Hi, we're going to bid on the national postal operator's tender for brushless servo motors. They drive the belts and diverters in parcel sorting halls, one motor per axis, straight onto the shaft, and every axis is level so there's no brake. It's a public tender: the lowest compliant bid wins, samples get checked against every figure, and the interfaces have to be standard ones. Think 4,000 a year, and we need to make each for €280 or less.

It runs on the 230 V amplifiers already in the halls (325 V bus, 3.5 A continuous, 14 A peak), which read a resolver at 7 V and 10 kHz and want a signal when the winding gets too hot. We need 4.8 N m continuously at 1,500 rpm, so 750 W, in 40 °C air, and 17 N m peak to accelerate, both ways. Keep cogging under 2% of rated torque, because the diverters creep into position. The belt pulls 400 N across the middle of the shaft end and there can be 150 N pushing it in. Bearings should last 20,000 h. The halls are full of paper dust and get wiped down, so IP54.

It bolts to an IEC FF100 face: 90 mm square flange, 80 mm pilot 3 mm high, four 7 mm holes on a 100 mm circle. The shaft end is 14 by 30 mm with a keyway for a 5 mm key. Their cables have M23 plugs, 8-way for power and 12-way for feedback, and come along the motor from the machine's side. There's room for 240 mm overall including the shaft, 105 mm from the axis to the top of the connectors, and nothing wider than the flange. One fitter changes it overhead, so 6 kg at most. Their depots also want to replace the resolver and the connectors with hand tools.

**Design reasoning**

## What the belt and the amplifier ask

The rated point is 4.8 N m × 157 rad/s = 754 W. The amplifier's limits mean at least 4.8 / 3.5 = 1.4 N m per ampere when hot, and back-EMF that leaves voltage in hand at 1,500 rpm.

The belt's 400 N acts 15 mm in front of the flange face. With bearing centres 14 and 148 mm behind that face, the front bearing carries 400 × 163 / 134 = 487 N and the rear one 87 N. The peak of 17 N m has to pass from the stator into the housing, and from the magnets into the shaft, at every temperature.

## Fitting the torque into 240 mm

The 90 mm flange limits the diameter, so torque has to come from length. I use a stack 100 mm long and 78 mm across, with a 44 mm bore.

Ferrite magnets would suit the price. Their remanence is about a third of neodymium's (0.4 T against 1.2 T), so the stack would need to be about 300 mm. Neodymium it is.

A distributed winding is the other temptation. Its coil ends stand out about as far as they span, here 2π × 29 / 8 = 23 mm. Coils wound on single teeth stand out 6.5 mm. The difference at both ends is 33 mm, and the motor would grow from 217 to 250 mm. So there are 12 teeth, each with its own coil, and 8 poles.

Each tooth has 56 turns of 0.63 mm wire, with four coils in series per phase. I estimate 1.57 N m/A hot, so rated torque takes 4.8 / 1.57 = 3.1 A. The peak should take about 12.2 A as the iron saturates. Rated running needs an estimated 175 V between lines, and the bus can give 325 / √2 = 230 V.

## A rotor that doesn't cog

Twelve teeth and eight poles cog every 15°. The magnets lie in four rows, each turned 3.75° from the next, so the rows share out one period. Skewed magnets would do the same but cost more. Here one sheet has four key notches, and each row of 50 sheets uses a different one on a straight key.

The 32 magnets are glued between small ribs on the sheets. At peak each carries 17 / 0.01825 / 32 = 29 N over about 300 mm², or 0.1 MPa. A glass band brings the rotor to 43 mm, leaving 0.5 mm of air. Brass rings at both ends of the core take the balancing cuts.

## Getting 140 W out without a fan

Paper dust rules out open cooling. The winding is potted in filled epoxy, so heat goes through resin, housing and flange. At an estimated 0.65 K/W, 140 W gives 91 K, which is 131 °C in 40 °C air. A thermal switch on one coil opens at 140 °C and signals the amplifier. That margin is small, and the resin also means a burnt winding can't be rewound.

## One casting from flange to rear face

The housing is aluminium A356, weighing about 1.1 kg. In cast iron it would be about 3 kg and the motor near 7 kg. Milling it from bar would start with 90 × 90 × 156 mm, or 3.4 kg of metal. At 4,000 a year a gravity die pays instead. Its rear corners are 15 mm thick, too heavy for a sound pressure casting. The seats for front bearing, stator and rear plate are bored in one chucking.

The stator is shrunk in with 0.09 mm on the diameter, about 0.09 / 78 × 72 GPa = 83 MPa of hoop stress on average, so the casting must be hardened to T6, which the model doesn't name yet. Aluminium outgrows steel, and about 105 K of heating uses up the fit. Two 3 mm pins therefore stand in a notch of the stack. At peak they take 17,000 / 37.6 / 2 = 226 N each, or 32 MPa in shear. The resin holds the stack lengthwise.

The corners are relieved behind the flange so M6 cap screws fit. The rear corners cover the screws from behind, so the fitter needs a short key from the side.

## Shaft, bearings and seal

The shaft is C45. Through the keyway, 17 N m gives about 36 MPa of shear and the belt about 24 MPa of bending, together 67 MPa before notch effects. Even a notch factor of 2.5 at the keyway makes that 168 MPa, against about 250 MPa of fatigue strength for C45.

The front bearing is a 6203. With the 150 N push added, its equivalent load is about 0.56 × 487 + 1.9 × 150 = 558 N. With C near 9.5 kN, life is (9,500 / 558)³ million turns, about 55,000 h at constant full load. A 15 mm bearing would also last, about 29,000 h with C near 7.7 kN, but would leave a step of under 0.5 mm for the driven hub to seat on.

The front bearing is the fixed one, so the shaft end stays put. Its 40 mm outside passes through the 44 mm stator bore, and a bevelled circlip wedges it against its shoulder without play. The 6201 at the rear slides in its seat under a wave spring of about 90 N, because housing and shaft grow differently. The lip seal sits in front of the bearing and can be changed from outside.

## Sheets, mouldings and the price

The rotor's sheet is punched from the scrap of the stator's bore, so one strip and one progressive die make both. This matters most to the price, at 800,000 sheets of each kind a year. A moulded ring at each end insulates all twelve teeth at once. Creased film lines the slots, and moulded wedges close them and part the phases.

Bearing plate and cover are thin, so they are pressure die-cast in A380. Bearings, magnets, resolver, connectors and standard fasteners are bought.

## A rear end the depot can open

The frameless resolver sits behind the rear bearing. Its rotor is held by a nut and its stator by three clamps, so the stator can be turned to null and locked. The rotor has no key, so the null can lie 45° either way. The guard over the resolver is open over 118° to let its leads follow.

A connection board links the coils. Three phase leads and two switch leads pass through a grommet to a latched socket on the guard; six resolver leads go to a second one. The earth lead has its own screw on the plate. Tails from the M23 connectors plug into these sockets with the cover held 50 mm off. The connectors are angled forward, toward the arriving cables.

## Order of assembly

Bond the stator sheets, add insulators and liners, wind, wedge and solder on the board. Press the two pins into the housing, shrink it over the stack and pot it. Fit the front bearing and circlip from the rear, press the finished rotor through, then add shaft circlip and seal. Screw on the rear plate, set the resolver, fit guard and sockets, plug in the cover and close it.

For service, four M4 screws free the cover. The sockets snap out of the guard and bare its two M3 screws, and three clamps and a nut hold the resolver. A new resolver has to be nulled with direct current in the winding, and its leads are cut and crimped after that.

## Check against the brief

- **4.8 N m at 1,500 rpm, 40 °C:** to be tested; estimated 131 °C in the winding, 9 K below the switch.
- **17 N m peak, both ways:** to be tested, also for how much remains at full speed. There the hot winding needs about 126 V for back-EMF and 88 V for resistance, out of 230 V, before its inductance is counted, so a shortfall is likely. The speed up to which 17 N m holds must be worked out, and the turns reduced, within the amplifier's 14 A, if the belts need more.
- **Amplifier:** 3.1 and 12.2 A estimated against 3.5 and 14 A; to be tested. The resolver's supply and the overheating signal are met.
- **Cogging under 2%:** estimated below 1%; to be tested.
- **Shaft loads and 20,000 h:** met by calculation for fatigue, about 55,000 h at the front bearing; the life of its grease in a hot motor is to be tested.
- **IP54:** to be tested. Lip seal, O-ring and gaskets close the joints; the stator pins' two holes are closed by the pins, the resin and the nameplate.
- **FF100 face and shaft end:** met, with a 90 mm flange, an 80 mm pilot 3 mm high, four 7 mm holes on 100 mm, and a 14 by 30 mm shaft end with a 5 mm keyway.
- **M23 plugs:** thread (M23 × 1) and number of places (8 and 12) met; the pin pattern must be settled with the connector's maker.
- **Size:** met, 217 mm long of 240, 90 mm wide like the flange, and 92 mm of 105 from the axis to the top with shipping caps on.
- **6 kg:** met, with 4.94 kg specified; the pieces add up to nearer 5.2 kg. Samples are checked against every figure, so the specified weight must be raised to what a finished motor weighs.
- **Depot service:** partly met. Resolver and connectors come off with hand tools, but a new resolver also needs a direct-current supply and a resolver reading to find its null. Before release it must be changed for one with a keyed rotor and its zero marked on the stator, to be set against a mark on the plate. The model still has the resolver without key or marks, and still gives the weight as 4.94 kg. The winding is not repairable.
- **€280:** not costed; every piece and the assembly must be priced at 4,000 a year before the bid. The shared strip, the cast housing and the straight key serve it.
- **No brake:** as asked, but a load that hangs would fall when power is lost.

design.py (build123d, millimetres) builds the pieces and their assembly, and ends with product, the parts list, where each made piece names the folder of its shop programs. Its other words: bodies: what moves as one, the first standing still; joins: how the copies of a body hold; joints: a tree, each at 0 in the pose drawn; flexible: thin and springy; cables: drawn only; order: each copy with the way it comes from, and how far; show: about six seconds of the product at work; stands: false if it is held, hung or bolted down; mounted: what a wall, door or bench holds; in_place: wound, tied or threaded where it sits; yearly: how many are made in a year; spec: the ratings, loads, sizes and flows of such a product; drives: what moves each axis. Part 1 of 3:

FILE: design.py
"""Brushless servo motor, 90 mm frame: 230 V, 1500 rpm, 4.8 N m, 12 teeth, 8 poles, resolver, no brake.

Pieces on the motor's axis are built with Z along it, toward the rear, and Y up.
Stations (names that end in _AT) are measured from the flange face.
"""
import functools
import math

from build123d import *


# Flange: IEC 60072 FF100, form B5
FLANGE, FLANGE_CORNER_D, FLANGE_T = 90, 120, 7.5
PILOT_D, PILOT_H = 80, 3  # j6
MOUNT_PCD, MOUNT_HOLE_D, MOUNT_SEAT_D, MOUNT_SEAT_AT = 100, 7.2, 11, 6.7  # 7 H14, spot-faced behind to DIN 974-1 for M6 cap screws
AXIS_H = FLANGE / 2

# Housing
BODY, BODY_CORNER_D, HOUSING_L = 89, 109, 153
FLAT_W, BARREL_D, RELIEF_END_AT, RELIEF_R, EDGE_R = 56, 86, 123, 2, 1
HOUSING_STOCK, STOCK, DRAFT, CORE_DRAFT, LEAD_IN, ROOT_R, EDGE_BREAK = 1, 0.5, 2, 1, 0.5, 0.5, 0.4
FRONT_WALL_AT, HUB_D, HUB_END_AT, HUB_SHOULDER_D, HUB_RELIEF = 2, 50, 24, 35, 0.5
RIBS, RIB_T, RIB_END_AT = 4, 4, 17
STATOR_D, SPIGOT_D, SPIGOT_L = 78, 79, 6  # H7
WINDING_ROOM_D, WINDING_ROOM_AT = 76, 24.5
COVER_PCD = 97
COVER_SCREW_L, COVER_TAP_L = 16, 12
PLATE_SCREW_X, PLATE_SCREW_Y, PLATE_SCREW_L, PLATE_TAP_L = 31.7, 39.6, 8, 7  # in the corners, outside both seals
DOWEL_D, DOWEL_L, DOWEL_DEPTH, DOWEL_XY = 3, 8, 6, (PLATE_SCREW_Y, PLATE_SCREW_X)  # ISO 2338, shut in by the cover

# Mouldings: draft on thin walls, and where steel shuts on steel
WALL_DRAFT, SHUT_OFF = 0.6, 3.5

# Bearings (bore, outside, width), their circlips and the shaft seal
FRONT_BEARING, FRONT_BEARING_AT, FRONT_RACE_D = (17, 40, 12), 8, 24.4  # 6203
REAR_BEARING, REAR_BEARING_AT, REAR_RACE_D = (12, 32, 10), 143, 18.4  # 6201
# The bore's circlip is bevelled: it springs out along its groove's flank until the outer ring is tight against its shoulder, over 0.13 either way
BORE_CLIP_T, BORE_CLIP_D, BORE_GROOVE_D, CLIP_BEVEL, GROOVE_UNDERCUT = 1.75, 42, 43, 15, 0.2
SHAFT_CLIP_T, SHAFT_GROOVE_D, SHAFT_GROOVE_W = 1, 16.2, 1.1  # DIN 471, 17
SEAL, SEAL_AT, SEAL_SHOULDER_D, RECESS_D = (17, 30, 5), 0.5, 27, 40  # it lies behind the shaft's shoulder, on the floor of a recess for the driven hub
SEAL_TRACK_D, SEAL_TRACK_END_AT = 16.8, 5.2  # the bearing passes over it without touching
WAVE_ROOM, WAVE_OVERLAP, WAVE_T, WAVE_W, WAVES = 2, 0.3, 0.4, 3.4, 3

# Stator
CORE_AT, SHEET_T, SHEETS = 34, 0.5, 200
CORE_L = SHEETS * SHEET_T
TEETH, BORE_D, TOOTH_W, SLOT_MOUTH = 12, 44, 5.6, 2.5
TIP_R, YOKE_R, SLOT_FILLET = 23.5, 34.5, 0.6  # along a tooth: under its tip, and at its root
TOOTH_PITCH = 360 / TEETH
FIRST_TOOTH = TOOTH_PITCH / 2  # from the top, so that a slot lies under the lead-through
STATOR_SHRINK = 0.09  # it centres the stack; above 100 C it may be gone, so the torque goes through two pins and the resin
STATOR_PINS_AT, STATOR_PIN_R, NOTCH_W, NOTCH_R = (46, 76), 37.6, DOWEL_D + 0.1, 37.4  # behind the first tooth, under the nameplate; 226 N each at 17 N m
PEG_R, PEG_HOLE_D, PEG_L, PEG_PRESS = 36, 2, 2.5, 0.08
LINER_T, LINER_LIP, LINER_OUT = 0.25, 2.4, 2  # its lips run 0.2 past the teeth's tips, and it stands out of the stack at both ends, for creepage
LINER_L = CORE_L + 2 * LINER_OUT
WEDGE_T, WEDGE_LAP, WEDGE_WEB, WEDGE_PLAY = 0.8, 1.8, 0.8, 0.1  # its wings lap the liner's lips, and its web parts the two phases of a slot
WEDGE_ROOT_R = 0.4
INSULATOR_D, INSULATOR_H, SADDLE_H, SADDLE_R, GATE_SINK = 74.6, 9, 2.5, 1, 0.6  # the gate lies on a flat, so that its vestige stays inside the ring's circle
INNER_CHEEK, INNER_CHEEK_H, OUTER_CHEEK = (9.2, 1.1), 7, (15, 1.8)
COIL_END_H, COIL_GAP = 6.5, 1.8  # a winding needle 1.5 wide passes between two coils; 56 turns, 0.704 over the enamel, fill 58% of a side's 38 mm2
TAIL_RADII, TAIL_D = (25.3, 32.8), 1.2  # the wire's ends, doubled back and tinned
RESIN_FROM_AT, RESIN_TO_AT = 26, 146.3
BOARD_AT, BOARD_T, BOARD_D, BOARD_BORE_D = CORE_AT + CORE_L + INSULATOR_H, 1.6, 74, 45
BOARD_HOLE_D, LEAD_RADII = 1.3, (24.7, 29.2, 33.7)
LEAD_D, SIGNAL_D, LEAD_RUN, SWITCH_LEAD_SLANT = 1.8, 1, 22, 24  # the phase leads aim at a point LEAD_RUN behind the board
SWITCH_SIZE, SWITCH_R, SWITCH_HOLE_D = (13.5, 5.4, 2.4), sum(TAIL_RADII) / 2, 2.6

# Rotor
POLES, MAGNET_ROWS, MAGNET_ARC = 8, 4, 38
ROW_SKEW = 360 / math.lcm(TEETH, POLES) / MAGNET_ROWS  # the rows share one period of the cogging, which falls to under 1% of the rated torque
ROTOR_CORE_D, MAGNET_T, GLUE_LINE, BAND_T = 36.5, 3, 0.05, 0.25
RING_D, RING_T, RING_BORE_D, RING_PRESS = 40, 4, 20, 0.07  # the brass stays tight on a hot rotor
POLE_RIB_H, POLE_RIB_PLAY, PUNCH_R, SHEET_PLAY = 0.7, 0.2, 0.25, 0.13  # ribs between the magnets, with their play in degrees a side
CORE_KEY, CORE_KEY_L, CORE_KEY_R, KEY_NOTCH_W, KEY_NOTCH_R = 4, 99, 7.5, 4.05, 11.8  # depths to DIN 6885

# Shaft: end 14 k6 x 30 (IEC 60072), keyway to DIN 6885, centre hole DIN 332 M5
SHAFT_D, SHAFT_OUT, KEYWAY_W, KEYWAY_DEPTH, KEYWAY_L = 14, 30, 5, 3, 27
CENTRE_D, CENTRE_TAP_L, CENTRE_MOUTH_D, REAR_CENTRE_D = 5, 12.5, 6, 3
SEAT_PRESS, COLLAR_D, REAR_SHOULDER_D = 0.01, 23, 17
NUT_D, NUT_PITCH, NUT_H, NUT_RELIEF_D, NUT_RELIEF_W, SHAFT_END_AT = 8, 1, 4, 6.4, 2, 180.5

# Resolver: frameless size 15
RESOLVER_AT, RESOLVER_D, RESOLVER_L, RESOLVER_BORE_D = 157.5, 36.83, 16, 9.52
RESOLVER_RIM, RESOLVER_GROOVE_W, RESOLVER_GROOVE_D, RESOLVER_ROTOR_D, RESOLVER_LEADS_TURN = 2.36, 1.98, 34.29, 20, 106
RESOLVER_LEAD_PITCH = 4  # degrees between its six leads
NULL_TURN = 360 / (POLES / 2)  # its rotor is clamped at any angle, so its stator finds the null anywhere within one pole pair of the motor
CLAMP_R, CLAMP_T, CLAMP_W, CLAMP_ANGLES, CLAMP_SCREW_L = 22.5, 1.5, 9, (30, 150, 270), 8
HEEL_R, CLAMP_GAP = 25, 0.5  # a clamp bridges from the resolver's rim to a heel on its boss, so it bears on any rim within 0.3

# Bearing plate: its origin lies on the housing's rear face
PLATE_RIM_T, LAND_Z = 1.6, 2.4  # the cover is screwed down on four corner lands
TRACK_DEPTH, TRACK_INSIDE = 1.15, 0.1  # the gasket's track is milled with the lands, to 0.03: sheet of 1.3 to 1.7 is squeezed by 0.12 to 0.58
SINK_D, SINK_DEPTH = 5.6, 0.1  # ISO 10642 M2.5, its head just under the land
PLATE_WEB_T, PLATE_HUB_D, SPIGOT_BORE_D, PLATE_HOLE_D = 3, 39, 73.4, 22
BOSS_H, RESOLVER_BOSS_D, SCREW_BOSS_D = RESOLVER_AT + RESOLVER_RIM - HOUSING_L, 43, 8
O_RING, O_GROOVE_D, O_GROOVE_W, O_GROOVE_Z = (76, 1.5), 76.6, 2.1, -3.1
GROMMET_R, GROMMET_HOLE_D, GROMMET_BORE_D, GROMMET_D, GROMMET_LIP = 29.2, 11, 8.5, 14, 1.5
EARTH_XY, EARTH_TURN, EARTH_SCREW_L, LUG_T, LOCK_WASHER_T = (-15, 26.5), -45, 8, 0.8, 0.5
GUIDE_R, GUIDE_D, GUIDE_H = 35.1, 5, 4  # pegs that centre the cover

# Lead guard: a cup over the resolver's nut, with a cradle for a socket on each side; its origin lies on the plate's bosses
GUARD_WALL, GUARD_BORE_D, GUARD_H, WING_Z, WING_W = 1.6, 37.8, 23.5, 5, 19
GUARD_NOTCH_ARC, GUARD_NOTCH_H = NULL_TURN + 7 * RESOLVER_LEAD_PITCH, 2.6  # it clears the resolver's leads at every null, with a pitch to spare on each side
GUARD_SCREW_X, GUARD_SCREW_L, LEG_D, LEG_BORE_D, LEG_FLOOR = 31, 8, 9, 6.5, 1.8  # counterbores to DIN 974-1 for M3 cap screws
JAW_T, JAW_L, JAW_PLAY, BARB, BARB_L, BARB_H, BARB_WINDOW = 1.1, 12.6, 0.1, 0.45, 2.2, 1.4, 1.2

# Inner connectors, two rows of three: the socket's origin lies on its cradle, and its mouth points down
SOCKET_W, SOCKET_H, SOCKET_L, SOCKET_MOUTH_Y, CONTACT_PITCH = 10, 7, 17, -7.6, 3
PLUG_L, NOSE, NOSE_PLAY, NOSE_KEY, LATCH_W = 7.6, (8, 4.6, 9), 0.1, (1.2, 0.5), 3

# Cover: its origin lies on its sealing face
COVER_AT = HOUSING_L + LAND_Z
COVER_RIM_T, COVER_H, CROSS_L, CROSS_W, COVER_R = 3.5, 31.5, 87.6, 55, 3.5
COVER_WALL, COVER_INNER_R = 2.5, 1.5
OPENING = (CROSS_L - 2 * COVER_WALL, CROSS_W - 2 * COVER_WALL)
COVER_GASKET_T, COVER_GASKET_W, GASKET_SPREAD = 1.5, 3, 0.5
PAD_TOP, PAD_W, PAD_L, PAD_DRAFT, PAD_R, PAD_BLEND = 51, 26.6, 28, 1, 2, 1.5
PAD_HOLE_D, PAD_TAP_L = 17, 6.2

# Connectors: M23 x 1 angled receptacles on 26 mm flanges; their origin lies under the flange, X to the rear
CONNECTOR_PITCH, CONNECTOR_AT = 32, 169.7
BASE, BASE_T, BASE_HOLES, BASE_COLLAR_D, BASE_H, BASE_SCREW_L = 26, 2.5, 20, 25.6, 10, 8
GASKET_T, GASKET_SQUEEZED = 0.5, 0.4
NECK_D, ELBOW_H, ELBOW_D, FACETS, ELBOW_FRONT, ELBOW_BACK = 25, 26.5, 26, 16, -22, 15.5
THREAD_D, MOUTH_X, DRIVER_WAY_D, WEDGE_DROP = 23, -41.5, 6.4, 11
SEAM_W, SEAM_DROP, SEAM_BEND_X, SEAM_END_H, FLUTE_D, SCALLOP_H, KEY_MARK = 0.3, 2.6, -2, 12, 0.9, 17, (3, 4)
SWIVEL_D, INSERT_D, INSERT_X, INSERT_L, INSERT_KEY = 20, 19, -30, 12, 2
PIN_TIP_X, PIN_TAIL_X, POWER_PIN_D, SIGNAL_PIN_D, PIN_CIRCLE_R, PIN_LANCE = -39, -15, 2, 1, 5.8, 0.4
POWER_PITCH, POCKET_D, LANCE_SINK, CRIMP_SINK = 5.4, 3, 1.2, 6  # the power pins' lances and crimps lie in pockets, for clearance and creepage to IEC 60664-1
CAP_D, CAP_L, CAP_RIM_D, CAP_RIM_T, CAP_END_T = 25, 14, 28, 1.5, 1.5

# Labels
LABEL_T, NAMEPLATE, NAMEPLATE_AT = 0.2, (70, 50), 46.5
REAR_LABEL, LABEL_RECESS, LABEL_MARGIN = (48, 30), 0.4, 0.7

UP = (Align.CENTER, Align.CENTER, Align.MIN)
DOWN = (Align.CENTER, Align.CENTER, Align.MAX)
PITCHES = {2.5: 0.45, 3: 0.5, 4: 0.7, 5: 0.8}


def tan(degrees):
    return math.tan(math.radians(degrees))


def polar(r, degrees):
    return r * math.cos(math.radians(degrees)), r * math.sin(math.radians(degrees))


def corners(x, y):
    return [(x, y), (-x, y), (-x, -y), (x, -y)]


MOUNT_HOLES = corners(*polar(MOUNT_PCD / 2, 45))
COVER_SCREWS = corners(*polar(COVER_PCD / 2, 45))
PLATE_SCREWS = corners(PLATE_SCREW_X, PLATE_SCREW_Y)
CLAMP_SCREWS = [polar(CLAMP_R, a) for a in CLAMP_ANGLES]
GUARD_SCREWS = [(GUARD_SCREW_X, 0), (-GUARD_SCREW_X, 0)]
BASE_SCREWS = corners(BASE_HOLES / 2, BASE_HOLES / 2)
STATOR_PINS = [Rot(0, 0, FIRST_TOOTH) * Location((0, STATOR_PIN_R, x), (-90, 0, 0)) for x in STATOR_PINS_AT]
PAD_SIDES = (-CONNECTOR_PITCH / 2, CONNECTOR_PITCH / 2)
PAD_Z = CONNECTOR_AT - COVER_AT


def turned(*outline):
    """A solid of revolution about Z, from its outline as (diameter, z)."""
    with BuildPart() as part:
        with BuildSketch(Plane.XZ):
            Polygon(*[(d / 2, z) for d, z in outline], align=None)
        revolve(axis=Axis.Z)
    return part.part


def drill_depth(d, thread_l):
    return thread_l + 3 * PITCHES[d]


def blind_hole(d, length, drill_d, depth):
    """From z = 0 down: the tapped or reamed length, the drill's run-out, and its point."""
    return turned((0, 0), (d, 0), (d, -length), (drill_d, -length), (drill_d, -depth), (0, -depth - drill_d / 2 / tan(70)))


def tapped_hole(d, thread_l):
    return blind_hole(d, thread_l, d - PITCHES[d], drill_depth(d, thread_l))


def clipped_square(side, corner_d):
    with BuildSketch() as sketch:
        Rectangle(side, side)
        Circle(corner_d / 2, mode=Mode.INTERSECT)
    return sketch.sketch


def cross_points(length, width):
    a, b = length / 2, width / 2
    return [(a, b), (b, b), (b, a), (-b, a), (-b, b), (-a, b), (-a, -b), (-b, -b), (-b, -a), (b, -a), (b, -b), (a, -b)]


def opening_corners(grow=0.0):
    """The cover's opening, grown all round: its corners, each with its radius."""
    points = cross_points(*[size + 2 * grow for size in OPENING])
    return [((x, y), COVER_R + COVER_WALL - grow if abs(x) == abs(y) else COVER_INNER_R + grow) for x, y in points]


def at_points(sketch, points):
    return [v for v in sketch.vertices() if any(math.dist((v.X, v.Y), p) < 0.01 for p in points)]


def opening(grow=0.0):
    with BuildSketch() as sketch:
        Polygon(*[point for point, _ in opening_corners(grow)], align=None)
        for point, radius in opening_corners(grow):
            fillet(at_points(sketch, [point]), radius)
    return sketch.sketch


# ---------------------------------------------------------------- housing

def corner_relief():
    """The room for a mounting bolt and its key, in the corner between +X and +Y."""
    edge, out, slope = FLAT_W / 2, FLANGE_CORNER_D / 2 + 2, tan(DRAFT)
    root = edge + (BODY / 2 - edge) * slope
    rise = (out - BARREL_D / 2) * slope
    ring = turned((BARREL_D, FLANGE_T + rise), (2 * out, FLANGE_T), (2 * out, RELIEF_END_AT + rise), (BARREL_D, RELIEF_END_AT - rise))
    with BuildPart() as relief:
        with BuildSketch():
            Polygon((root, root), (2 * out, root - (2 * out - root) * slope), (root - (2 * out - root) * slope, 2 * out), align=None)
        extrude(amount=HOUSING_L)
        add(ring, mode=Mode.INTERSECT)
        fillet([e for e in relief.edges() if min(math.hypot(v.X, v.Y) for v in e.vertices()) < BODY / 2], RELIEF_R)
    return relief.part


@functools.cache
def housing_skin():
    """The outside as cast, with stock on the flange face, the pilot, the rear face and the rear corners."""
    relief = corner_relief()
    with BuildPart() as skin:
        extrude(Pos(0, 0, -HOUSING_STOCK) * clipped_square(BODY, BODY_CORNER_D + 2 * HOUSING_STOCK), HOUSING_L + 2 * HOUSING_STOCK)
        extrude(clipped_square(BODY, FLANGE_CORNER_D), FLANGE_T + RELIEF_R)
        with PolarLocations(0, 4):
            add(relief, mode=Mode.SUBTRACT)
        on_flat = lambda e: all(abs(max(abs(p.X), abs(p.Y)) - BODY / 2) < 0.01 for p in (e @ 0, e @ 0.5, e @ 1))
        fillet([e for e in skin.edges().filter_by(GeomType.LINE) if on_flat(e) and e.length > HOUSING_L / 2], EDGE_R)
        with BuildPart():
            extrude(Pos(0, 0, -HOUSING_STOCK) * clipped_square(FLANGE, FLANGE_CORNER_D), FLANGE_T + HOUSING_STOCK)
        with BuildSketch(Plane.XY.offset(-HOUSING_STOCK)):
            Circle(PILOT_D / 2 + HOUSING_STOCK + PILOT_H * tan(3))
        extrude(amount=-PILOT_H, taper=3)
        fillet(skin.faces().filter_by(Plane.XY).sort_by(Axis.Z)[1].inner_wires()[0].edges(), 1.5)
    return skin.part


@functools.cache
def housing_rear_core():
    """The motor's room as cast, round the bearing hub and its ribs."""
    top = HOUSING_L + HOUSING_STOCK
    mouth = STATOR_D - 2 * HOUSING_STOCK
    floor = mouth - 2 * (top - FRONT_WALL_AT) * tan(CORE_DRAFT)
    hole, shoulder, relief = FRONT_BEARING[1] - 1.5 * HOUSING_STOCK, FRONT_BEARING_AT + STOCK, FRONT_BEARING_AT - HUB_RELIEF
    with BuildPart() as core:
        add(turned((0, top), (mouth, top), (floor, FRONT_WALL_AT), (HUB_D, FRONT_WALL_AT), (HUB_D - 2 * (HUB_END_AT - FRONT_WALL_AT) * tan(3), HUB_END_AT),
                   (hole, HUB_END_AT), (hole - 2 * (HUB_END_AT - shoulder) * tan(DRAFT), shoulder), (HUB_SHOULDER_D, shoulder), (HUB_SHOULDER_D - 1, relief), (0, relief)))
        with BuildSketch(Plane.XY.offset(FRONT_WALL_AT - 1)):
            with PolarLocations((HUB_D + STATOR_D) / 4 - 1, RIBS, 180 / RIBS):
                Rectangle((STATOR_D - HUB_D) / 2 + 4, RIB_T + 1)
        extrude(amount=RIB_END_AT - FRONT_WALL_AT + 1, taper=2.5, mode=Mode.SUBTRACT)
        pockets = core.faces().filter_by(Plane.XY).group_by(Axis.Z)[0]
        upright = [e for e in core.edges() if e.bounding_box().min.Z < FRONT_WALL_AT + 0.1 and abs(e.bounding_box().max.Z - RIB_END_AT) < 0.1]
        fillet([*pockets.edges(), *upright], 1.5)
    return core.part


def housing_front_core():
    """The recess and the seal's bore as cast."""
    front, floor, relief = -PILOT_H - HOUSING_STOCK, SEAL_AT - HOUSING_STOCK, FRONT_BEARING_AT - HUB_RELIEF
    mouth, hole = RECESS_D - 2 * HOUSING_STOCK, SEAL_SHOULDER_D - HOUSING_STOCK
    with BuildPart() as core:
        add(turned((0, front), (mouth, front), (mouth - 0.6, floor), (hole, floor), (hole - 2 * (relief - floor) * tan(3), relief), (0, relief)))
        fillet(core.edges().filter_by(GeomType.CIRCLE).group_by(Axis.Z)[1], 1.5)
    return core.part


def housing_front_cut():
    """Flange face and pilot, as (diameter, z)."""
    return [(PILOT_D - 2 * LEAD_IN, -PILOT_H), (PILOT_D, LEAD_IN - PILOT_H), (PILOT_D, 0), (FLANGE_CORNER_D + 2, 0)]


def housing_seal_bore():
    """The recess, and the seat of the shaft seal with its shoulder, from the flange side."""
    _, d, width = SEAL
    return [(RECESS_D + 2 * LEAD_IN, -PILOT_H), (RECESS_D, LEAD_IN - PILOT_H), (RECESS_D, SEAL_AT), (d + 0.6, SEAL_AT), (d, SEAL_AT + 0.8), (d, SEAL_AT + width),
            (SEAL_SHOULDER_D, SEAL_AT + width), (SEAL_SHOULDER_D, FRONT_BEARING_AT)]


def housing_register():
    """The rear corners, turned with the bores: they hold the housing true while its flange is turned."""
    return [(BODY_CORNER_D - 2 * LEAD_IN, HOUSING_L), (BODY_CORNER_D, HOUSING_L - LEAD_IN), (BODY_CORNER_D, RELIEF_END_AT - 1)]


def housing_bearing_bore():
    """Seat of the front bearing, from the rear."""
    d = FRONT_BEARING[1]
    return [(d + 2 * LEAD_IN, HUB_END_AT), (d, HUB_END_AT - LEAD_IN), (d, FRONT_BEARING_AT), (HUB_SHOULDER_D - 1, FRONT_BEARING_AT)]


COLLAR_AT = FRONT_BEARING_AT + FRONT_BEARING[2]


def clip_flank(d):
    """Station of the bevel of the bore's circlip, and of its groove, at that diameter."""
    return COLLAR_AT + BORE_CLIP_T - (d - FRONT_BEARING[1]) / 2 * tan(CLIP_BEVEL)


def housing_stator_bore():
    """Seats of the bearing plate and the stator, and the room for the coil ends, from the rear."""
    seat = HOUSING_L - SPIGOT_L - 0.5
    return [(SPIGOT_D + 1, HOUSING_L), (SPIGOT_D, HOUSING_L - 1.2), (SPIGOT_D, seat), (STATOR_D, seat - 1), (STATOR_D, CORE_AT),
            (WINDING_ROOM_D, CORE_AT), (WINDING_ROOM_D, WINDING_ROOM_AT), (WINDING_ROOM_D - 5, WINDING_ROOM_AT)]


def make_housing():
    skin, rear_core, front_core = housing_skin(), housing_rear_core(), housing_front_core()
    face = turned((0, -PILOT_H), *housing_front_cut(), (FLANGE_CORNER_D + 2, -2 * PILOT_H), (0, -2 * PILOT_H))
    register = turned(*housing_register(), (FLANGE_CORNER_D, RELIEF_END_AT - 1), (FLANGE_CORNER_D, HOUSING_L))
    seal_bore = turned((0, -PILOT_H), *housing_seal_bore(), (0, FRONT_BEARING_AT))
    bearing_bore = turned((0, HUB_END_AT), *housing_bearing_bore(), (0, FRONT_BEARING_AT))
    inside, wall = FRONT_BEARING[1] - 1, COLLAR_AT - GROOVE_UNDERCUT
    groove = turned((inside, wall), (BORE_GROOVE_D, wall), (BORE_GROOVE_D, clip_flank(BORE_GROOVE_D)), (inside, clip_flank(inside)))
    stator_bore = turned((0, HOUSING_L), *housing_stator_bore(), (0, WINDING_ROOM_AT))
    cover_tap, plate_tap = tapped_hole(4, COVER_TAP_L), tapped_hole(2.5, PLATE_TAP_L)
    dowel_hole = blind_hole(DOWEL_D, DOWEL_DEPTH, DOWEL_D - 0.2, DOWEL_DEPTH + 1)
    with BuildPart() as housing:
        add(skin)
        add([rear_core, front_core, face, register, seal_bore, bearing_bore, groove, stator_bore], mode=Mode.SUBTRACT)
        split(bisect_by=Plane.XY.offset(HOUSING_L), keep=Keep.BOTTOM)
        with Locations(*MOUNT_HOLES):
            Cylinder(MOUNT_HOLE_D / 2, FLANGE_T, align=UP, mode=Mode.SUBTRACT)
            Cone(MOUNT_HOLE_D / 2 + EDGE_BREAK, MOUNT_HOLE_D / 2, EDGE_BREAK, align=UP, mode=Mode.SUBTRACT)
            with Locations((0, 0, MOUNT_SEAT_AT)):
                Cylinder(MOUNT_SEAT_D / 2, FLANGE_T + RELIEF_R - MOUNT_SEAT_AT, align=UP, mode=Mode.SUBTRACT)
        with Locations(*STATOR_PINS):
            Cylinder(DOWEL_D / 2, 2 * DOWEL_L, align=UP, mode=Mode.SUBTRACT)
        with Locations((0, 0, HOUSING_L)):
            with Locations(*COVER_SCREWS):
                add(cover_tap, mode=Mode.SUBTRACT)
            with Locations(*PLATE_SCREWS):
                add(plate_tap, mode=Mode.SUBTRACT)
            with Locations(DOWEL_XY):
                add(dowel_hole, mode=Mode.SUBTRACT)
    return housing.part


# ---------------------------------------------------------------- bearing plate

WEB_Z = PLATE_RIM_T - PLATE_WEB_T
HUB_Z = REAR_BEARING_AT - HOUSING_L
WAVE_SEAT_Z = HUB_Z + REAR_BEARING[2] + WAVE_ROOM
RESOLVER_SEAT_Z = RESOLVER_AT - HOUSING_L


@functools.cache
def plate_casting():
    """The bearing plate as cast, with stock on its seats and lands. The dies part at the rim's front face."""
    top, lean = BOSS_H + STOCK, tan(4)
    spigot, hub = -SPIGOT_L - STOCK, HUB_Z - STOCK
    bore, seat, hole = REAR_BEARING[1] - 0.6, RESOLVER_D - 2 * STOCK, PLATE_HOLE_D
    front = turned((SPIGOT_D + 1.6, -STOCK), (SPIGOT_D + 0.8, spigot), (SPIGOT_BORE_D + 0.8, spigot), (SPIGOT_BORE_D, WEB_Z), (PLATE_HUB_D + 1.2, WEB_Z),
                   (PLATE_HUB_D, hub), (0, hub), (0, -STOCK))
    hollow = turned((0, hub), (bore, hub), (bore - 2 * (WAVE_SEAT_Z - hub) * tan(3), WAVE_SEAT_Z - STOCK), (hole, WAVE_SEAT_Z - STOCK),
                    (hole + 0.6, RESOLVER_SEAT_Z + STOCK), (seat - 0.4, RESOLVER_SEAT_Z + STOCK), (seat, top), (0, top))
    outline, land_edge = clipped_square(BODY, BODY_CORNER_D), OPENING[1] / 2 + COVER_GASKET_W
    with BuildPart() as plate:
        extrude(Pos(0, 0, -STOCK) * outline, PLATE_RIM_T + STOCK)
        add(front)
        with Locations((0, 0, PLATE_RIM_T)):
            rise = top - PLATE_RIM_T
            Cone(RESOLVER_BOSS_D / 2, RESOLVER_BOSS_D / 2 - rise * lean, rise, align=UP)
            with Locations(*CLAMP_SCREWS, *GUARD_SCREWS, EARTH_XY):
                Cone(SCREW_BOSS_D / 2 + rise * lean, SCREW_BOSS_D / 2, rise, align=UP)
        add(hollow, mode=Mode.SUBTRACT)
        level = lambda z: [e for e in plate.edges().filter_by(Plane.XY) if abs((e @ 0).Z - z) < 0.01 and PLATE_HOLE_D + 2 < 2 * math.hypot((e @ 0).X, (e @ 0).Y) < BODY - 1]
        fillet([e for z in (WEB_Z, -STOCK, PLATE_RIM_T, WAVE_SEAT_Z - STOCK, RESOLVER_SEAT_Z + STOCK) for e in level(z)], ROOT_R)
        with Locations((0, 0, PLATE_RIM_T)):
            with PolarLocations(GUIDE_R, 4, 45):
                Cone(GUIDE_D / 2, GUIDE_D / 2 - GUIDE_H * tan(10), GUIDE_H, align=UP)
        with BuildSketch(Plane.XY.offset(PLATE_RIM_T)) as lands:
            add(outline)
            Polygon(*cross_points(BODY + 2, 2 * land_edge), align=None, mode=Mode.SUBTRACT)
            fillet(at_points(lands, corners(land_edge, land_edge)), COVER_INNER_R)
        extrude(amount=LAND_Z + STOCK - PLATE_RIM_T, taper=5)
    return plate.part


def plate_spigot_cut():
    """Spigot and rim face, as (diameter, z)."""
    d = SPIGOT_D - 0.05  # f7, in the H7 seat: 0.03 to 0.09 of play
    return [(d - 2 * LEAD_IN, -SPIGOT_L), (d, LEAD_IN - SPIGOT_L), (d, 0), (BODY_CORNER_D + 2, 0)]


def plate_bearing_bore():
    d = REAR_BEARING[1] + 0.01  # H7: the outer ring slides
    return [(d + 2 * LEAD_IN, HUB_Z), (d, HUB_Z + LEAD_IN), (d, WAVE_SEAT_Z), (PLATE_HOLE_D - 1, WAVE_SEAT_Z)]


def plate_resolver_bore():
    """The heels of the clamps, the relief under them, and the resolver's pilot."""
    d, relief = RESOLVER_D + 0.03, BOSS_H - CLAMP_GAP
    return [(2 * HEEL_R, BOSS_H), (2 * (HEEL_R - CLAMP_GAP), relief), (d + 0.6, relief), (d, relief - 0.3), (d, RESOLVER_SEAT_Z), (PLATE_HOLE_D - 1, RESOLVER_SEAT_Z)]


def make_bearing_plate():
    casting = plate_casting()
    spigot = turned((SPIGOT_BORE_D - 1, -SPIGOT_L), *plate_spigot_cut(), (BODY_CORNER_D + 2, HUB_Z), (SPIGOT_BORE_D - 1, HUB_Z))
    bearing_bore = turned((0, HUB_Z - 1), (PLATE_HUB_D + 2, HUB_Z - 1), (PLATE_HUB_D + 2, HUB_Z), *plate_bearing_bore(), (0, WAVE_SEAT_Z))
    resolver_bore = turned((0, BOSS_H), *plate_resolver_bore(), (0, RESOLVER_SEAT_Z))
    track_outside, track_inside = opening(COVER_GASKET_W + GASKET_SPREAD), opening(-TRACK_INSIDE)
    with BuildPart() as plate:
        add(casting)
        split(bisect_by=Plane.XY.offset(BOSS_H), keep=Keep.BOTTOM)
        add([spigot, bearing_bore, resolver_bore], mode=Mode.SUBTRACT)
        with BuildSketch(Plane.XY.offset(LAND_Z)):
            Circle(BODY_CORNER_D / 2 + 1)
            add(track_inside, mode=Mode.SUBTRACT)
        extrude(amount=2 * STOCK, mode=Mode.SUBTRACT)
        with BuildSketch(Plane.XY.offset(LAND_Z)):
            add(track_outside)
            add(track_inside, mode=Mode.SUBTRACT)
        extrude(amount=-TRACK_DEPTH, mode=Mode.SUBTRACT)
        with BuildSketch(Plane.XY.offset(O_GROOVE_Z)):
            Circle(SPIGOT_D / 2 + 1)
            Circle(O_GROOVE_D / 2, mode=Mode.SUBTRACT)
        extrude(amount=O_GROOVE_W / 2, both=True, mode=Mode.SUBTRACT)
        for places, d in ((COVER_SCREWS, 4.5), (PLATE_SCREWS, 2.9), (CLAMP_SCREWS + GUARD_SCREWS, 3), ([EARTH_XY], 4), ([DOWEL_XY], DOWEL_D + 0.1), ([(0, GROMMET_R)], GROMMET_HOLE_D)):
            with Locations(*places):
                Hole(d / 2)
        with Locations(*[(x, y, LAND_Z) for x, y in PLATE_SCREWS]):
            Cone(1, SINK_D / 2 + SINK_DEPTH, SINK_D / 2 + SINK_DEPTH - 1, align=DOWN, mode=Mode.SUBTRACT)
    return plate.part


# ---------------------------------------------------------------- cover

def cross_boss(length, width, bottom, top, convex_r, concave_r):
    """A drafted cross with rounded corners and a rounded top edge."""
    with BuildPart() as boss:
        with BuildSketch(Plane.XY.offset(bottom)):
            Polygon(*cross_points(length, width), align=None)
        extrude(amount=top - bottom)
        draft(boss.faces().filter_by(Plane.XY, reverse=True), Plane.XY.offset(bottom), DRAFT)
        inner = lambda e: abs(abs(e.center().X) - abs(e.center().Y)) < 1
        upright = lambda: [e for e in boss.edges() if e.bounding_box().size.Z > 5]
        fillet([e for e in upright() if not inner(e)], convex_r)
        fillet([e for e in upright() if inner(e)], concave_r)
        fillet(boss.faces().sort_by(Axis.Z)[-1].edges(), convex_r - 0.5)
    return boss.part


@functools.cache
def cover_skin():
    """The outside as cast, with stock on the sealing face and the pads."""
    spread, foot = 2 * (COVER_RIM_T + STOCK) * tan(DRAFT), CROSS_W / 2 - COVER_WALL
    cross = cross_boss(CROSS_L + spread, CROSS_W + spread, -STOCK, COVER_H, COVER_R, COVER_R)
    with BuildPart() as pads:
        with BuildSketch(Plane.XY.offset(-STOCK)):
            with Locations(*[(x, foot) for x in PAD_SIDES]):
                Rectangle(PAD_W, PAD_TOP + 2 - foot, align=(Align.CENTER, Align.MIN))
        extrude(amount=PAD_L + STOCK, taper=PAD_DRAFT)
        fillet(pads.edges().group_by(Axis.Z)[-1].filter_by(Axis.Y), PAD_R)
        split(bisect_by=Plane.ZX.offset(PAD_TOP + STOCK), keep=Keep.BOTTOM)
    with BuildPart() as skin:
        add([cross, pads.part])
        fillet([e for e in new_edges(cross, pads.part, combined=skin.part) if e.center().Z > 0], PAD_BLEND)
        extrude(Pos(0, 0, -STOCK) * clipped_square(BODY, BODY_CORNER_D), COVER_RIM_T + STOCK, taper=DRAFT)
        on_rim = [e for e in skin.edges(Select.NEW) if abs(e.center().Z - COVER_RIM_T) < 0.01]
        fillet([e for e in on_rim if abs(e.center().X) > PAD_W / 2 or e.center().Y < 0], ROOT_R)
        with BuildSketch(Plane.XY.offset(COVER_H)):
            RectangleRounded(*[size + 2 * LABEL_MARGIN for size in REAR_LABEL], LABEL_R + LABEL_MARGIN)
        extrude(amount=-LABEL_RECESS, taper=20, mode=Mode.SUBTRACT)
    return skin.part


@functools.cache
def cover_core():
    return cross_boss(*OPENING, -STOCK, COVER_H - COVER_WALL, COVER_INNER_R, COVER_R + COVER_WALL)


def pad_holes():
    """The cored ways from the connectors into the cover."""
    depth = PAD_TOP + STOCK - (CROSS_L / 2 - COVER_WALL) + 2
    with BuildPart() as holes:
        with Locations(*[Location((x, PAD_TOP + STOCK, PAD_Z), (-90, 0, 0)) for x in PAD_SIDES]):
            Cone(PAD_HOLE_D / 2 - depth * tan(3), PAD_HOLE_D / 2, depth, align=DOWN)
    return holes.part


def make_cover():
    skin, core, holes, tap = cover_skin(), cover_core(), pad_holes(), tapped_hole(2.5, PAD_TAP_L)
    with BuildPart() as cover:
        add(skin)
        add([core, holes], mode=Mode.SUBTRACT)
        split(bisect_by=Plane.XY, keep=Keep.TOP)
        split(bisect_by=Plane.ZX.offset(PAD_TOP), keep=Keep.BOTTOM)
        with Locations(*COVER_SCREWS):
            Cylinder(4.5 / 2, COVER_RIM_T, align=UP, mode=Mode.SUBTRACT)
        with Locations(*[Location((x, PAD_TOP, PAD_Z), (-90, 0, 0)) for x in PAD_SIDES]):
            with Locations(*BASE_SCREWS):
                add(tap, mode=Mode.SUBTRACT)
    return cover.part


def make_cover_gasket():
    outside, inside = opening(COVER_GASKET_W), opening()
    with BuildPart() as gasket:
        with BuildSketch():
            add(outside)
            add(inside, mode=Mode.SUBTRACT)
        extrude(amount=COVER_GASKET_T)
    return gasket.part


LABEL_R = 2


def label(size):
    with BuildPart() as foil:
        with BuildSketch():
            RectangleRounded(*size, LABEL_R)
        extrude(amount=LABEL_T)
    return foil.part


def make_nameplate():
    return label(NAMEPLATE)


def make_rear_label():
    return label(REAR_LABEL)


# ---------------------------------------------------------------- connectors (bought)

def make_connector_base():
    with BuildPart() as base:
        with BuildSketch():
            RectangleRounded(BASE, BASE, 2.5)
        extrude(amount=BASE_T)
        with BuildSketch(Plane.XY.offset(BASE_T)):
            Circle(BASE_COLLAR_D / 2)
            with Locations(*BASE_SCREWS):
                Circle(DRIVER_WAY_D / 2 - 0.3, mode=Mode.SUBTRACT)
        extrude(amount=BASE_H - BASE_T)
        Hole(PAD_HOLE_D / 2)
        with Locations((0, 0, BASE_T)):
            Cylinder(SWIVEL_D / 2, BASE_H, align=UP, mode=Mode.SUBTRACT)
        with Locations(*BASE_SCREWS):
            Hole(2.7 / 2)
    return base.part


BARREL = Plane(origin=(0, 0, ELBOW_H), x_dir=(0, 1, 0), z_dir=(1, 0, 0))


def elbow_seam():
    """The joint between the elbow's lid and its body: level along the barrel, then down round the back of the neck."""
    level = ELBOW_H - SEAM_DROP
    line = [(ELBOW_FRONT, level), (SEAM_BEND_X, level), (SEAM_BEND_X + level - SEAM_END_H, SEAM_END_H), (ELBOW_BACK, SEAM_END_H)]
    with BuildPart() as seam:
        with BuildSketch(Plane.XZ):
            Polygon(*[(x, z - SEAM_W / 2) for x, z in line], *[(x, z + SEAM_W / 2) for x, z in reversed(line)], align=None)
        extrude(amount=ELBOW_D, both=True)
        Cylinder(NECK_D / 2 - SEAM_W, ELBOW_H, align=UP, mode=Mode.SUBTRACT)
        with Locations(BARREL):
            Cylinder(ELBOW_D / 2 - SEAM_W, 2 * ELBOW_D, mode=Mode.SUBTRACT)
    return seam.part


def make_connector_elbow():
    seam = elbow_seam()
    front = turned((0, ELBOW_FRONT), (25.8, ELBOW_FRONT), (25.8, ELBOW_FRONT - 1.5), (24, ELBOW_FRONT - 1.8), (24, ELBOW_FRONT - 2.6), (25, ELBOW_FRONT - 2.9),
                   (25, ELBOW_FRONT - 3.9), (THREAD_D, ELBOW_FRONT - 4.6), (THREAD_D, MOUTH_X + 0.6), (THREAD_D - 1.2, MOUTH_X), (0, MOUTH_X))
    socket = turned((0, MOUTH_X), (INSERT_D + 1.5, MOUTH_X), (INSERT_D + 1.5, INSERT_X - 1), (INSERT_D, INSERT_X), (INSERT_D, INSERT_X + INSERT_L),
                    (INSERT_D - 2, INSERT_X + INSERT_L), (INSERT_D - 2, INSERT_X + INSERT_L + 4), (0, INSERT_X + INSERT_L + 4))
    driver_ways = [(x, y + math.copysign(DRIVER_WAY_D / 2, y)) for x, y in BASE_SCREWS if x < 0]
    with BuildPart() as elbow:
        with BuildSketch(BARREL.offset(ELBOW_FRONT)):
            RegularPolygon(ELBOW_D / 2, FACETS, major_radius=False, rotation=180 / FACETS)
        extrude(amount=ELBOW_BACK - ELBOW_FRONT)
        with BuildSketch() as plan:  # the back is a wedge with a round ridge
            Polygon((ELBOW_FRONT, -ELBOW_D), (ELBOW_BACK + 2 - ELBOW_D * tan(40), -ELBOW_D), (ELBOW_BACK + 2, 0), (ELBOW_BACK + 2 - ELBOW_D * tan(40), ELBOW_D), (ELBOW_FRONT, ELBOW_D), align=None)
            fillet(plan.vertices().sort_by(Axis.X)[-1], 7)
        extrude(amount=2 * ELBOW_H, mode=Mode.INTERSECT)
        with BuildSketch(BARREL.offset(ELBOW_FRONT)):  # fine flutes along the edges of the side facets
            with PolarLocations(ELBOW_D / 2 / math.cos(math.pi / FACETS) + FLUTE_D / 4, FACETS, 180 / FACETS) as edges:
                places = [place for place in edges.local_locations if abs(place.position.Y) < ELBOW_D / 3 and abs(place.position.Y + SEAM_DROP) > 1]
            with Locations(*places):
                Circle(FLUTE_D / 2)
        extrude(amount=ELBOW_BACK - ELBOW_FRONT, mode=Mode.SUBTRACT)
        with BuildSketch(Plane.XZ) as side:  # the ridge is rounded at its top
            with Locations((ELBOW_BACK - 0.1, ELBOW_H + ELBOW_D / 2 + 0.1)):
                Rectangle(2 * ELBOW_D, 2 * ELBOW_D, align=(Align.MAX, Align.MAX))
            fillet(side.vertices().group_by(Axis.X)[-1].sort_by(Axis.Y)[-1], 2)
        extrude(amount=ELBOW_D, both=True, mode=Mode.INTERSECT)
        with Locations((ELBOW_FRONT + KEY_MARK[0], 0, ELBOW_H + ELBOW_D / 2)):  # a dent over the insert's key
            Box(*KEY_MARK, 2 * SEAM_W, mode=Mode.SUBTRACT)
        with Locations((0, 0, ELBOW_H - WEDGE_DROP)):
            Box(ELBOW_D, ELBOW_D, ELBOW_D, align=(Align.MIN, Align.CENTER, Align.MAX), mode=Mode.SUBTRACT)
        with BuildPart():  # beads round the two ways for the screwdriver
            with BuildSketch(Plane.XY.offset(ELBOW_H)):
                with Locations(*driver_ways):
                    SlotCenterToCenter(DRIVER_WAY_D, DRIVER_WAY_D + 2.4, rotation=90)
            extrude(amount=ELBOW_D)
            with Locations(BARREL):
                Cylinder(ELBOW_D / 2 + 0.7, 2 * ELBOW_D, mode=Mode.INTERSECT)
        with Locations((0, 0, BASE_H)):
            Cylinder(NECK_D / 2, ELBOW_H - BASE_H, align=UP)
            Cylinder(SWIVEL_D / 2, BASE_H - BASE_T, align=DOWN)
        with Locations(BARREL):
            add(front)
            add(socket, mode=Mode.SUBTRACT)
            with Locations((0, INSERT_D / 2, MOUTH_X)):
                Box(INSERT_KEY + 0.2, 1.6, INSERT_X + INSERT_L - MOUTH_X, align=UP, mode=Mode.SUBTRACT)
        with BuildSketch(Plane.XY.offset(BASE_H)):
            with Locations(*driver_ways):
                SlotCenterToCenter(DRIVER_WAY_D, DRIVER_WAY_D, rotation=90)
        extrude(amount=2 * ELBOW_H, mode=Mode.SUBTRACT)
        with Locations(*[(x, y, BASE_H) for x, y in BASE_SCREWS if x > 0]):  # the base's scallops run on up the neck
            Cylinder(DRIVER_WAY_D / 2 - 0.3, SCALLOP_H - BASE_H, align=UP, mode=Mode.SUBTRACT)
        add(seam, mode=Mode.SUBTRACT)
        Cylinder(PAD_HOLE_D / 2, ELBOW_H + 7, align=UP, mode=Mode.SUBTRACT)
        with BuildSketch(BARREL):
            RectangleRounded(11.5, 17, 4)
        extrude(amount=INSERT_X + INSERT_L + 3, mode=Mode.SUBTRACT)
    return elbow.part


def make_connector_gasket():
    with BuildPart() as gasket:
        with BuildSketch():
            RectangleRounded(BASE, BASE, 2.5)
            Circle(PAD_HOLE_D / 2, mode=Mode.SUBTRACT)
            with Locations(*BASE_SCREWS):
                Circle(2.7 / 2, mode=Mode.SUBTRACT)
        extrude(amount=GASKET_T)
    return gasket.part


# Places of the pins in the inserts
POWER_PINS = {"U": polar(POWER_PITCH, 210), "V": polar(POWER_PITCH, 270), "W": (0, 0), "PE": polar(POWER_PITCH, 330)}
AUX_PINS = [polar(PIN_CIRCLE_R, a) for a in (135, 45, 105, 75)]  # thermal switch; the two places for a brake stay empty
FEEDBACK_PINS = [polar(2.2, 270 + 120 * k) for k in range(3)] + [polar(PIN_CIRCLE_R, 90 + 40 * k) for k in range(9)]
RESOLVER_PINS = [FEEDBACK_PINS[k] for k in (6, 4, 0, 3, 9, 11)]


def insert(thick, thin):
    """A keyed insulator with places for thick and thin pins; the thick ones have a pocket at each end."""
    with BuildPart() as body:
        Cylinder(INSERT_D / 2, INSERT_L, align=UP)
        chamfer(body.edges().filter_by(GeomType.CIRCLE), LEAD_IN)
        with Locations((0, INSERT_D / 2, 1)):
            Box(INSERT_KEY, 1.2, INSERT_L - 2, align=UP)
        for places, d in ((thick, POWER_PIN_D), (thin, SIGNAL_PIN_D)):
            if places:
                with Locations(*places):
                    Hole(d / 2)
        for x, y in thick:
            for z, depth in ((0, LANCE_SINK), (INSERT_L - CRIMP_SINK, CRIMP_SINK)):
                with Locations((x, y, z)):
                    Cylinder(POCKET_D / 2, depth, align=UP, mode=Mode.SUBTRACT)
    return body.part


def make_power_insert():
    return insert(list(POWER_PINS.values()), AUX_PINS)


def make_feedback_insert():
    return insert([], FEEDBACK_PINS)


def pin(d, lance_sink=0, crimp_sink=0):
    """A crimp pin; its origin lies on the insert's front face. It is held between its crimp barrel and its spring lances, which may be sunk in the insert."""
    # The lances are drawn as one cone
    with BuildPart() as contact:
        with Locations((0, 0, PIN_TIP_X - INSERT_X)):
            Cylinder(d / 2, PIN_TAIL_X - crimp_sink - PIN_TIP_X, align=UP)
        fillet(contact.edges().sort_by(Axis.Z)[0], 0.4 * d)
        with Locations((0, 0, lance_sink)):
            Cone(d / 2, d / 2 + PIN_LANCE, 3 * PIN_LANCE, align=DOWN)
        with Locations((0, 0, INSERT_L - crimp_sink)):
            Cylinder(d / 2 + PIN_LANCE, PIN_TAIL_X - INSERT_X - INSERT_L, align=UP)
    return contact.part


def make_power_pin():
    return pin(POWER_PIN_D, LANCE_SINK, CRIMP_SINK)


def make_signal_pin():
    return pin(SIGNAL_PIN_D)


def make_cap():
    """Its origin lies on the inside of its end, which meets the connector's mouth."""
    # The ribs that grip the thread are drawn as a plain bore
    with BuildPart() as cap:
        with Locations((0, 0, -CAP_END_T)):
            Cone(CAP_D / 2, CAP_D / 2 - 0.3, CAP_L, align=UP)
            Cylinder(CAP_RIM_D / 2, CAP_RIM_T, align=UP)
            Cylinder(CAP_D / 2 + 0.3, CAP_RIM_T + 1, align=UP)
            Cylinder(THREAD_D / 2 - 1, 0.5, align=UP, mode=Mode.SUBTRACT)
        Cylinder(THREAD_D / 2 - 0.02, CAP_L, align=UP, mode=Mode.SUBTRACT)
        fillet([e for e in cap.edges().filter_by(GeomType.CIRCLE) if e.radius > CAP_RIM_D / 2 - 0.1], 0.4)
    return cap.part


# ---------------------------------------------------------------- shaft

FRONT_RING_AT, REAR_RING_AT = CORE_AT - RING_T, CORE_AT + CORE_L
CORE_SEAT_END_AT = REAR_RING_AT + RING_T + 1.5
NUT_SEAT_AT = RESOLVER_AT + RESOLVER_L - 0.5
FRONT_SEAT_D, CORE_SEAT_D, REAR_SEAT_D = FRONT_BEARING[0] + SEAT_PRESS, RING_BORE_D + RING_PRESS, REAR_BEARING[0] + SEAT_PRESS
RESOLVER_SEAT_D = RESOLVER_BORE_D - 0.02


def shaft_step(d, start, end, lead, stock=0.0):
    """One diameter with its lead-in, as (diameter, z); stock is left on it for grinding."""
    rise = min(lead, LEAD_IN)
    return [(d - 2 * rise, start), (d + stock, start + math.copysign(lead * (1 + stock / 2 / rise), end - start)), (d + stock, end)]


def shaft_front(stock=0.0):
    """From the drive end to the collar."""
    return [*shaft_step(SHAFT_D, -SHAFT_OUT, 0, LEAD_IN, stock), *shaft_step(SEAL_TRACK_D, 0, SEAL_TRACK_END_AT, 2 * LEAD_IN, stock),
            (FRONT_SEAT_D + stock, SEAL_TRACK_END_AT + LEAD_IN), (FRONT_SEAT_D + stock, COLLAR_AT), (COLLAR_D, COLLAR_AT)]


def shaft_rear(stock=0.0):
    """From the rear end to the collar."""
    return [*shaft_step(NUT_D, SHAFT_END_AT, NUT_SEAT_AT, LEAD_IN), *shaft_step(RESOLVER_SEAT_D, NUT_SEAT_AT, RESOLVER_AT, 0.3, stock),
            *shaft_step(REAR_SEAT_D, RESOLVER_AT, REAR_BEARING_AT, 0.3, stock), (REAR_SHOULDER_D, REAR_BEARING_AT), (REAR_SHOULDER_D, CORE_SEAT_END_AT),
            *shaft_step(CORE_SEAT_D, CORE_SEAT_END_AT, FRONT_RING_AT, 2 * LEAD_IN, stock), (COLLAR_D, FRONT_RING_AT)]

def make_shaft():
    blank = turned((0, -SHAFT_OUT), *shaft_front(), *reversed(shaft_rear()), (0, SHAFT_END_AT))
    centre = tapped_hole(CENTRE_D, CENTRE_TAP_L)
    with BuildPart() as shaft:
        add(blank)
        for top, width, d in ((FRONT_BEARING_AT, SHAFT_GROOVE_W, SHAFT_GROOVE_D), (NUT_SEAT_AT + NUT_RELIEF_W, NUT_RELIEF_W, NUT_RELIEF_D)):
            with BuildSketch(Plane.XY.offset(top)):
                Circle(COLLAR_D / 2)
                Circle(d / 2, mode=Mode.SUBTRACT)
            extrude(amount=-width, mode=Mode.SUBTRACT)
        with Locations(Location((0, 0, -SHAFT_OUT), (180, 0, 0))):
            add(centre, mode=Mode.SUBTRACT)
            Cone(0, CENTRE_MOUTH_D / 2, CENTRE_MOUTH_D / 2 / tan(30), align=DOWN, mode=Mode.SUBTRACT)
        with Locations((0, 0, SHAFT_END_AT)):
            Cone(0, REAR_CENTRE_D / 2, REAR_CENTRE_D / 2 / tan(30), align=DOWN, mode=Mode.SUBTRACT)
        # Keyway, open at the end, and the way for the core's key
        for floor, width, start, end in ((SHAFT_D / 2 - KEYWAY_DEPTH, KEYWAY_W, -SHAFT_OUT - KEYWAY_W, KEYWAY_L - SHAFT_OUT),
                                         (CORE_KEY_R, CORE_KEY, CORE_AT - CORE_KEY / 2, REAR_RING_AT + CORE_KEY / 2)):
            with BuildSketch(Plane.ZX.offset(floor)):
                with Locations(((start + end) / 2, 0)):
                    SlotOverall(end - start, width)
            extrude(amount=COLLAR_D / 2, mode=Mode.SUBTRACT)
    return shaft.part


# ---------------------------------------------------------------- rotor

# Each row's sheets lie on the key with another of their four notches, which sets the row's skew
ROW_TURNS = [row * 360 / MAGNET_ROWS + (row - (MAGNET_ROWS - 1) / 2) * ROW_SKEW for row in range(MAGNET_ROWS)]
POLE_RIB_ARC = 360 / POLES - MAGNET_ARC - 2 * POLE_RIB_PLAY


def make_rotor_lamination():
    with BuildSketch() as rib:
        Polygon((0, 0), *[polar(ROTOR_CORE_D / 2 + POLE_RIB_H, way * POLE_RIB_ARC / 2) for way in (-1, 1)], align=None)
        fillet(rib.vertices().group_by(Axis.X)[-1], PUNCH_R)
    with BuildSketch() as notch:
        Rectangle(KEY_NOTCH_W, KEY_NOTCH_R, align=(Align.CENTER, Align.MIN))
        fillet(notch.vertices().group_by(Axis.Y)[-1], PUNCH_R)
    with BuildPart() as sheet:
        with BuildSketch():
            Circle(ROTOR_CORE_D / 2)
            with PolarLocations(0, POLES, 180 / POLES):
                add(rib.sketch)
            Circle((RING_BORE_D + SHEET_PLAY) / 2, mode=Mode.SUBTRACT)
            with Locations(*[Rot(0, 0, -turn) for turn in ROW_TURNS]):
                add(notch.sketch, mode=Mode.SUBTRACT)
        extrude(amount=SHEET_T)
    return sheet.part


def make_core_key():
    with BuildPart() as key:
        Box(CORE_KEY, CORE_KEY, CORE_KEY_L, align=(Align.CENTER, Align.MIN, Align.CENTER))
        chamfer(key.edges().filter_by(Axis.Z), 0.2)
    return key.part


def make_balancing_ring():
    return ring(RING_BORE_D, RING_D, RING_T, LEAD_IN)


MAGNET_L = CORE_L / MAGNET_ROWS
MAGNET_D = ROTOR_CORE_D + 2 * MAGNET_T


def make_magnet():
    with BuildPart() as magnet:
        with BuildSketch():
            Circle(MAGNET_D / 2)
            Circle(ROTOR_CORE_D / 2 + GLUE_LINE, mode=Mode.SUBTRACT)
            Polygon((0, 0), polar(MAGNET_D, 90 - MAGNET_ARC / 2), polar(MAGNET_D, 90 + MAGNET_ARC / 2), align=None, mode=Mode.INTERSECT)
        extrude(amount=MAGNET_L - 0.2)
    return magnet.part


def make_band():
    return ring(MAGNET_D, MAGNET_D + 2 * BAND_T, CORE_L)


# ---------------------------------------------------------------- stator

def beside_tooth(across, along):
    """A point of the slot that lies on +Y, given across and along the tooth on its +X side."""
    c, s = polar(1, TOOTH_PITCH / 2)
    return along * s - across * c, along * c + across * s


def both_sides(half):
    """An outline from its +X half, whose last point lies on the Y axis."""
    return half + [(-x, y) for x, y in reversed(half[:-1])]


def slot_wall(inset, lip):
    """From under a tooth's tip to the middle of the slot's floor."""
    flank, tip, floor = TOOTH_W / 2 + inset, TIP_R + inset, YOKE_R - inset
    return [beside_tooth(TOOTH_W / 2 + lip, tip), beside_tooth(flank, tip), beside_tooth(flank, floor), beside_tooth(floor * tan(TOOTH_PITCH / 2), floor)]


TIP_OVERHANG = TIP_R * tan(TOOTH_PITCH / 2) - SLOT_MOUTH / 2 / math.cos(math.radians(TOOTH_PITCH / 2)) - TOOTH_W / 2
SLOT = both_sides([(SLOT_MOUTH / 2, BORE_D / 2 - 1), *slot_wall(0, TIP_OVERHANG)])
TOOTH_TURNS = [FIRST_TOOTH + k * TOOTH_PITCH for k in range(TEETH)]
PEG_HOLES = [polar(PEG_R, 90 + turn) for turn in TOOTH_TURNS[1::2]]


@functools.cache
def stator_section():
    with BuildSketch() as slot:
        Polygon(*SLOT, align=None)
        fillet(at_points(slot, SLOT[2:-2]), SLOT_FILLET)
    with BuildSketch() as section:
        Circle((STATOR_D + STATOR_SHRINK) / 2)
        Circle(BORE_D / 2, mode=Mode.SUBTRACT)
        with PolarLocations(0, TEETH):
            add(slot.sketch, mode=Mode.SUBTRACT)
        with Locations(*PEG_HOLES):
            Circle(PEG_HOLE_D / 2, mode=Mode.SUBTRACT)
        with PolarLocations(NOTCH_R, 1, 90 + FIRST_TOOTH):
            RectangleRounded(NOTCH_W, NOTCH_W, PUNCH_R, align=(Align.MIN, Align.CENTER), mode=Mode.SUBTRACT)
    return section.sketch


def make_stator_lamination():
    section = stator_section()
    with BuildPart() as sheet:
        extrude(section, SHEET_T)
    return sheet.part


def make_slot_liner():
    outside, inside = both_sides(slot_wall(0, LINER_LIP)), both_sides(slot_wall(LINER_T, LINER_LIP))
    with BuildPart() as liner:
        with BuildSketch() as section:
            Polygon(*outside, *reversed(inside), align=None)
            fillet(at_points(section, outside[1:-1]), SLOT_FILLET)
            fillet(at_points(section, inside[1:-1]), SLOT_FILLET - LINER_T)
        extrude(amount=LINER_L)
    return liner.part


WEDGE_L = CORE_L + 2 * COIL_END_H
COIL_RADII, COIL_CORE_W = (TIP_R + LINER_T + WEDGE_T + WEDGE_PLAY, YOKE_R - LINER_T), TOOTH_W + 2 * LINER_T


def wedge_outline():
    """A T in the slot that lies on +Y."""
    c, s = polar(1, TOOTH_PITCH / 2)
    tip, under, web = TOOTH_W / 2 + LINER_LIP - WEDGE_LAP, TIP_R + LINER_T, WEDGE_WEB / 2
    foot = web + (COIL_RADII[1] - COIL_RADII[0]) / c * tan(WALL_DRAFT)
    root, top = [(along - half * s) / c for along, half in ((under + WEDGE_T, foot), (COIL_RADII[1] - WEDGE_PLAY, web))]
    return both_sides([(web, top), (foot, root), beside_tooth(tip, under + WEDGE_T), beside_tooth(tip, under), (0, under / c)])


def make_slot_wedge():
    """It is widest and longest at the edges of its wings, where the mould parts."""
    outline = wedge_outline()
    top, parting, bottom = [outline[k][1] for k in (0, 2, 3)]
    with BuildPart() as wedge:
        with BuildSketch() as section:
            Polygon(*reversed(outline), align=None)
            fillet(at_points(section, [outline[1], outline[-2]]), WEDGE_ROOT_R)
        extrude(amount=WEDGE_L)
        with BuildSketch(Plane.YZ):
            end = [(y, abs(y - parting) * tan(DRAFT)) for y in (bottom - 1, parting, top + 1)]
            Polygon(*end, *[(y, WEDGE_L - z) for y, z in reversed(end)], align=None)
        extrude(amount=TOOTH_W, both=True, mode=Mode.INTERSECT)
    return wedge.part


def tooth_saddle():
    """The insulator's share for the tooth that lies on +Y. The pad on the inner cheek keeps the turns out of the wedge's way."""
    with BuildPart() as saddle:
        with BuildSketch():
            with Locations((0, TIP_R - 0.5)):
                Rectangle(TOOTH_W, YOKE_R - TIP_R + 1.5, align=(Align.CENTER, Align.MIN))
        extrude(amount=SADDLE_H, taper=0.5)
        fillet(saddle.edges().filter_by(Axis.Y).group_by(Axis.Z)[-1], SADDLE_R)
        with BuildSketch():
            with Locations((0, TIP_R)):
                Rectangle(*INNER_CHEEK, align=(Align.CENTER, Align.MAX))
                Rectangle(TOOTH_W - 2 * SADDLE_R - 0.4, COIL_RADII[0] - TIP_R, align=(Align.CENTER, Align.MIN))
        extrude(amount=INNER_CHEEK_H, taper=0.7)
    return saddle.part
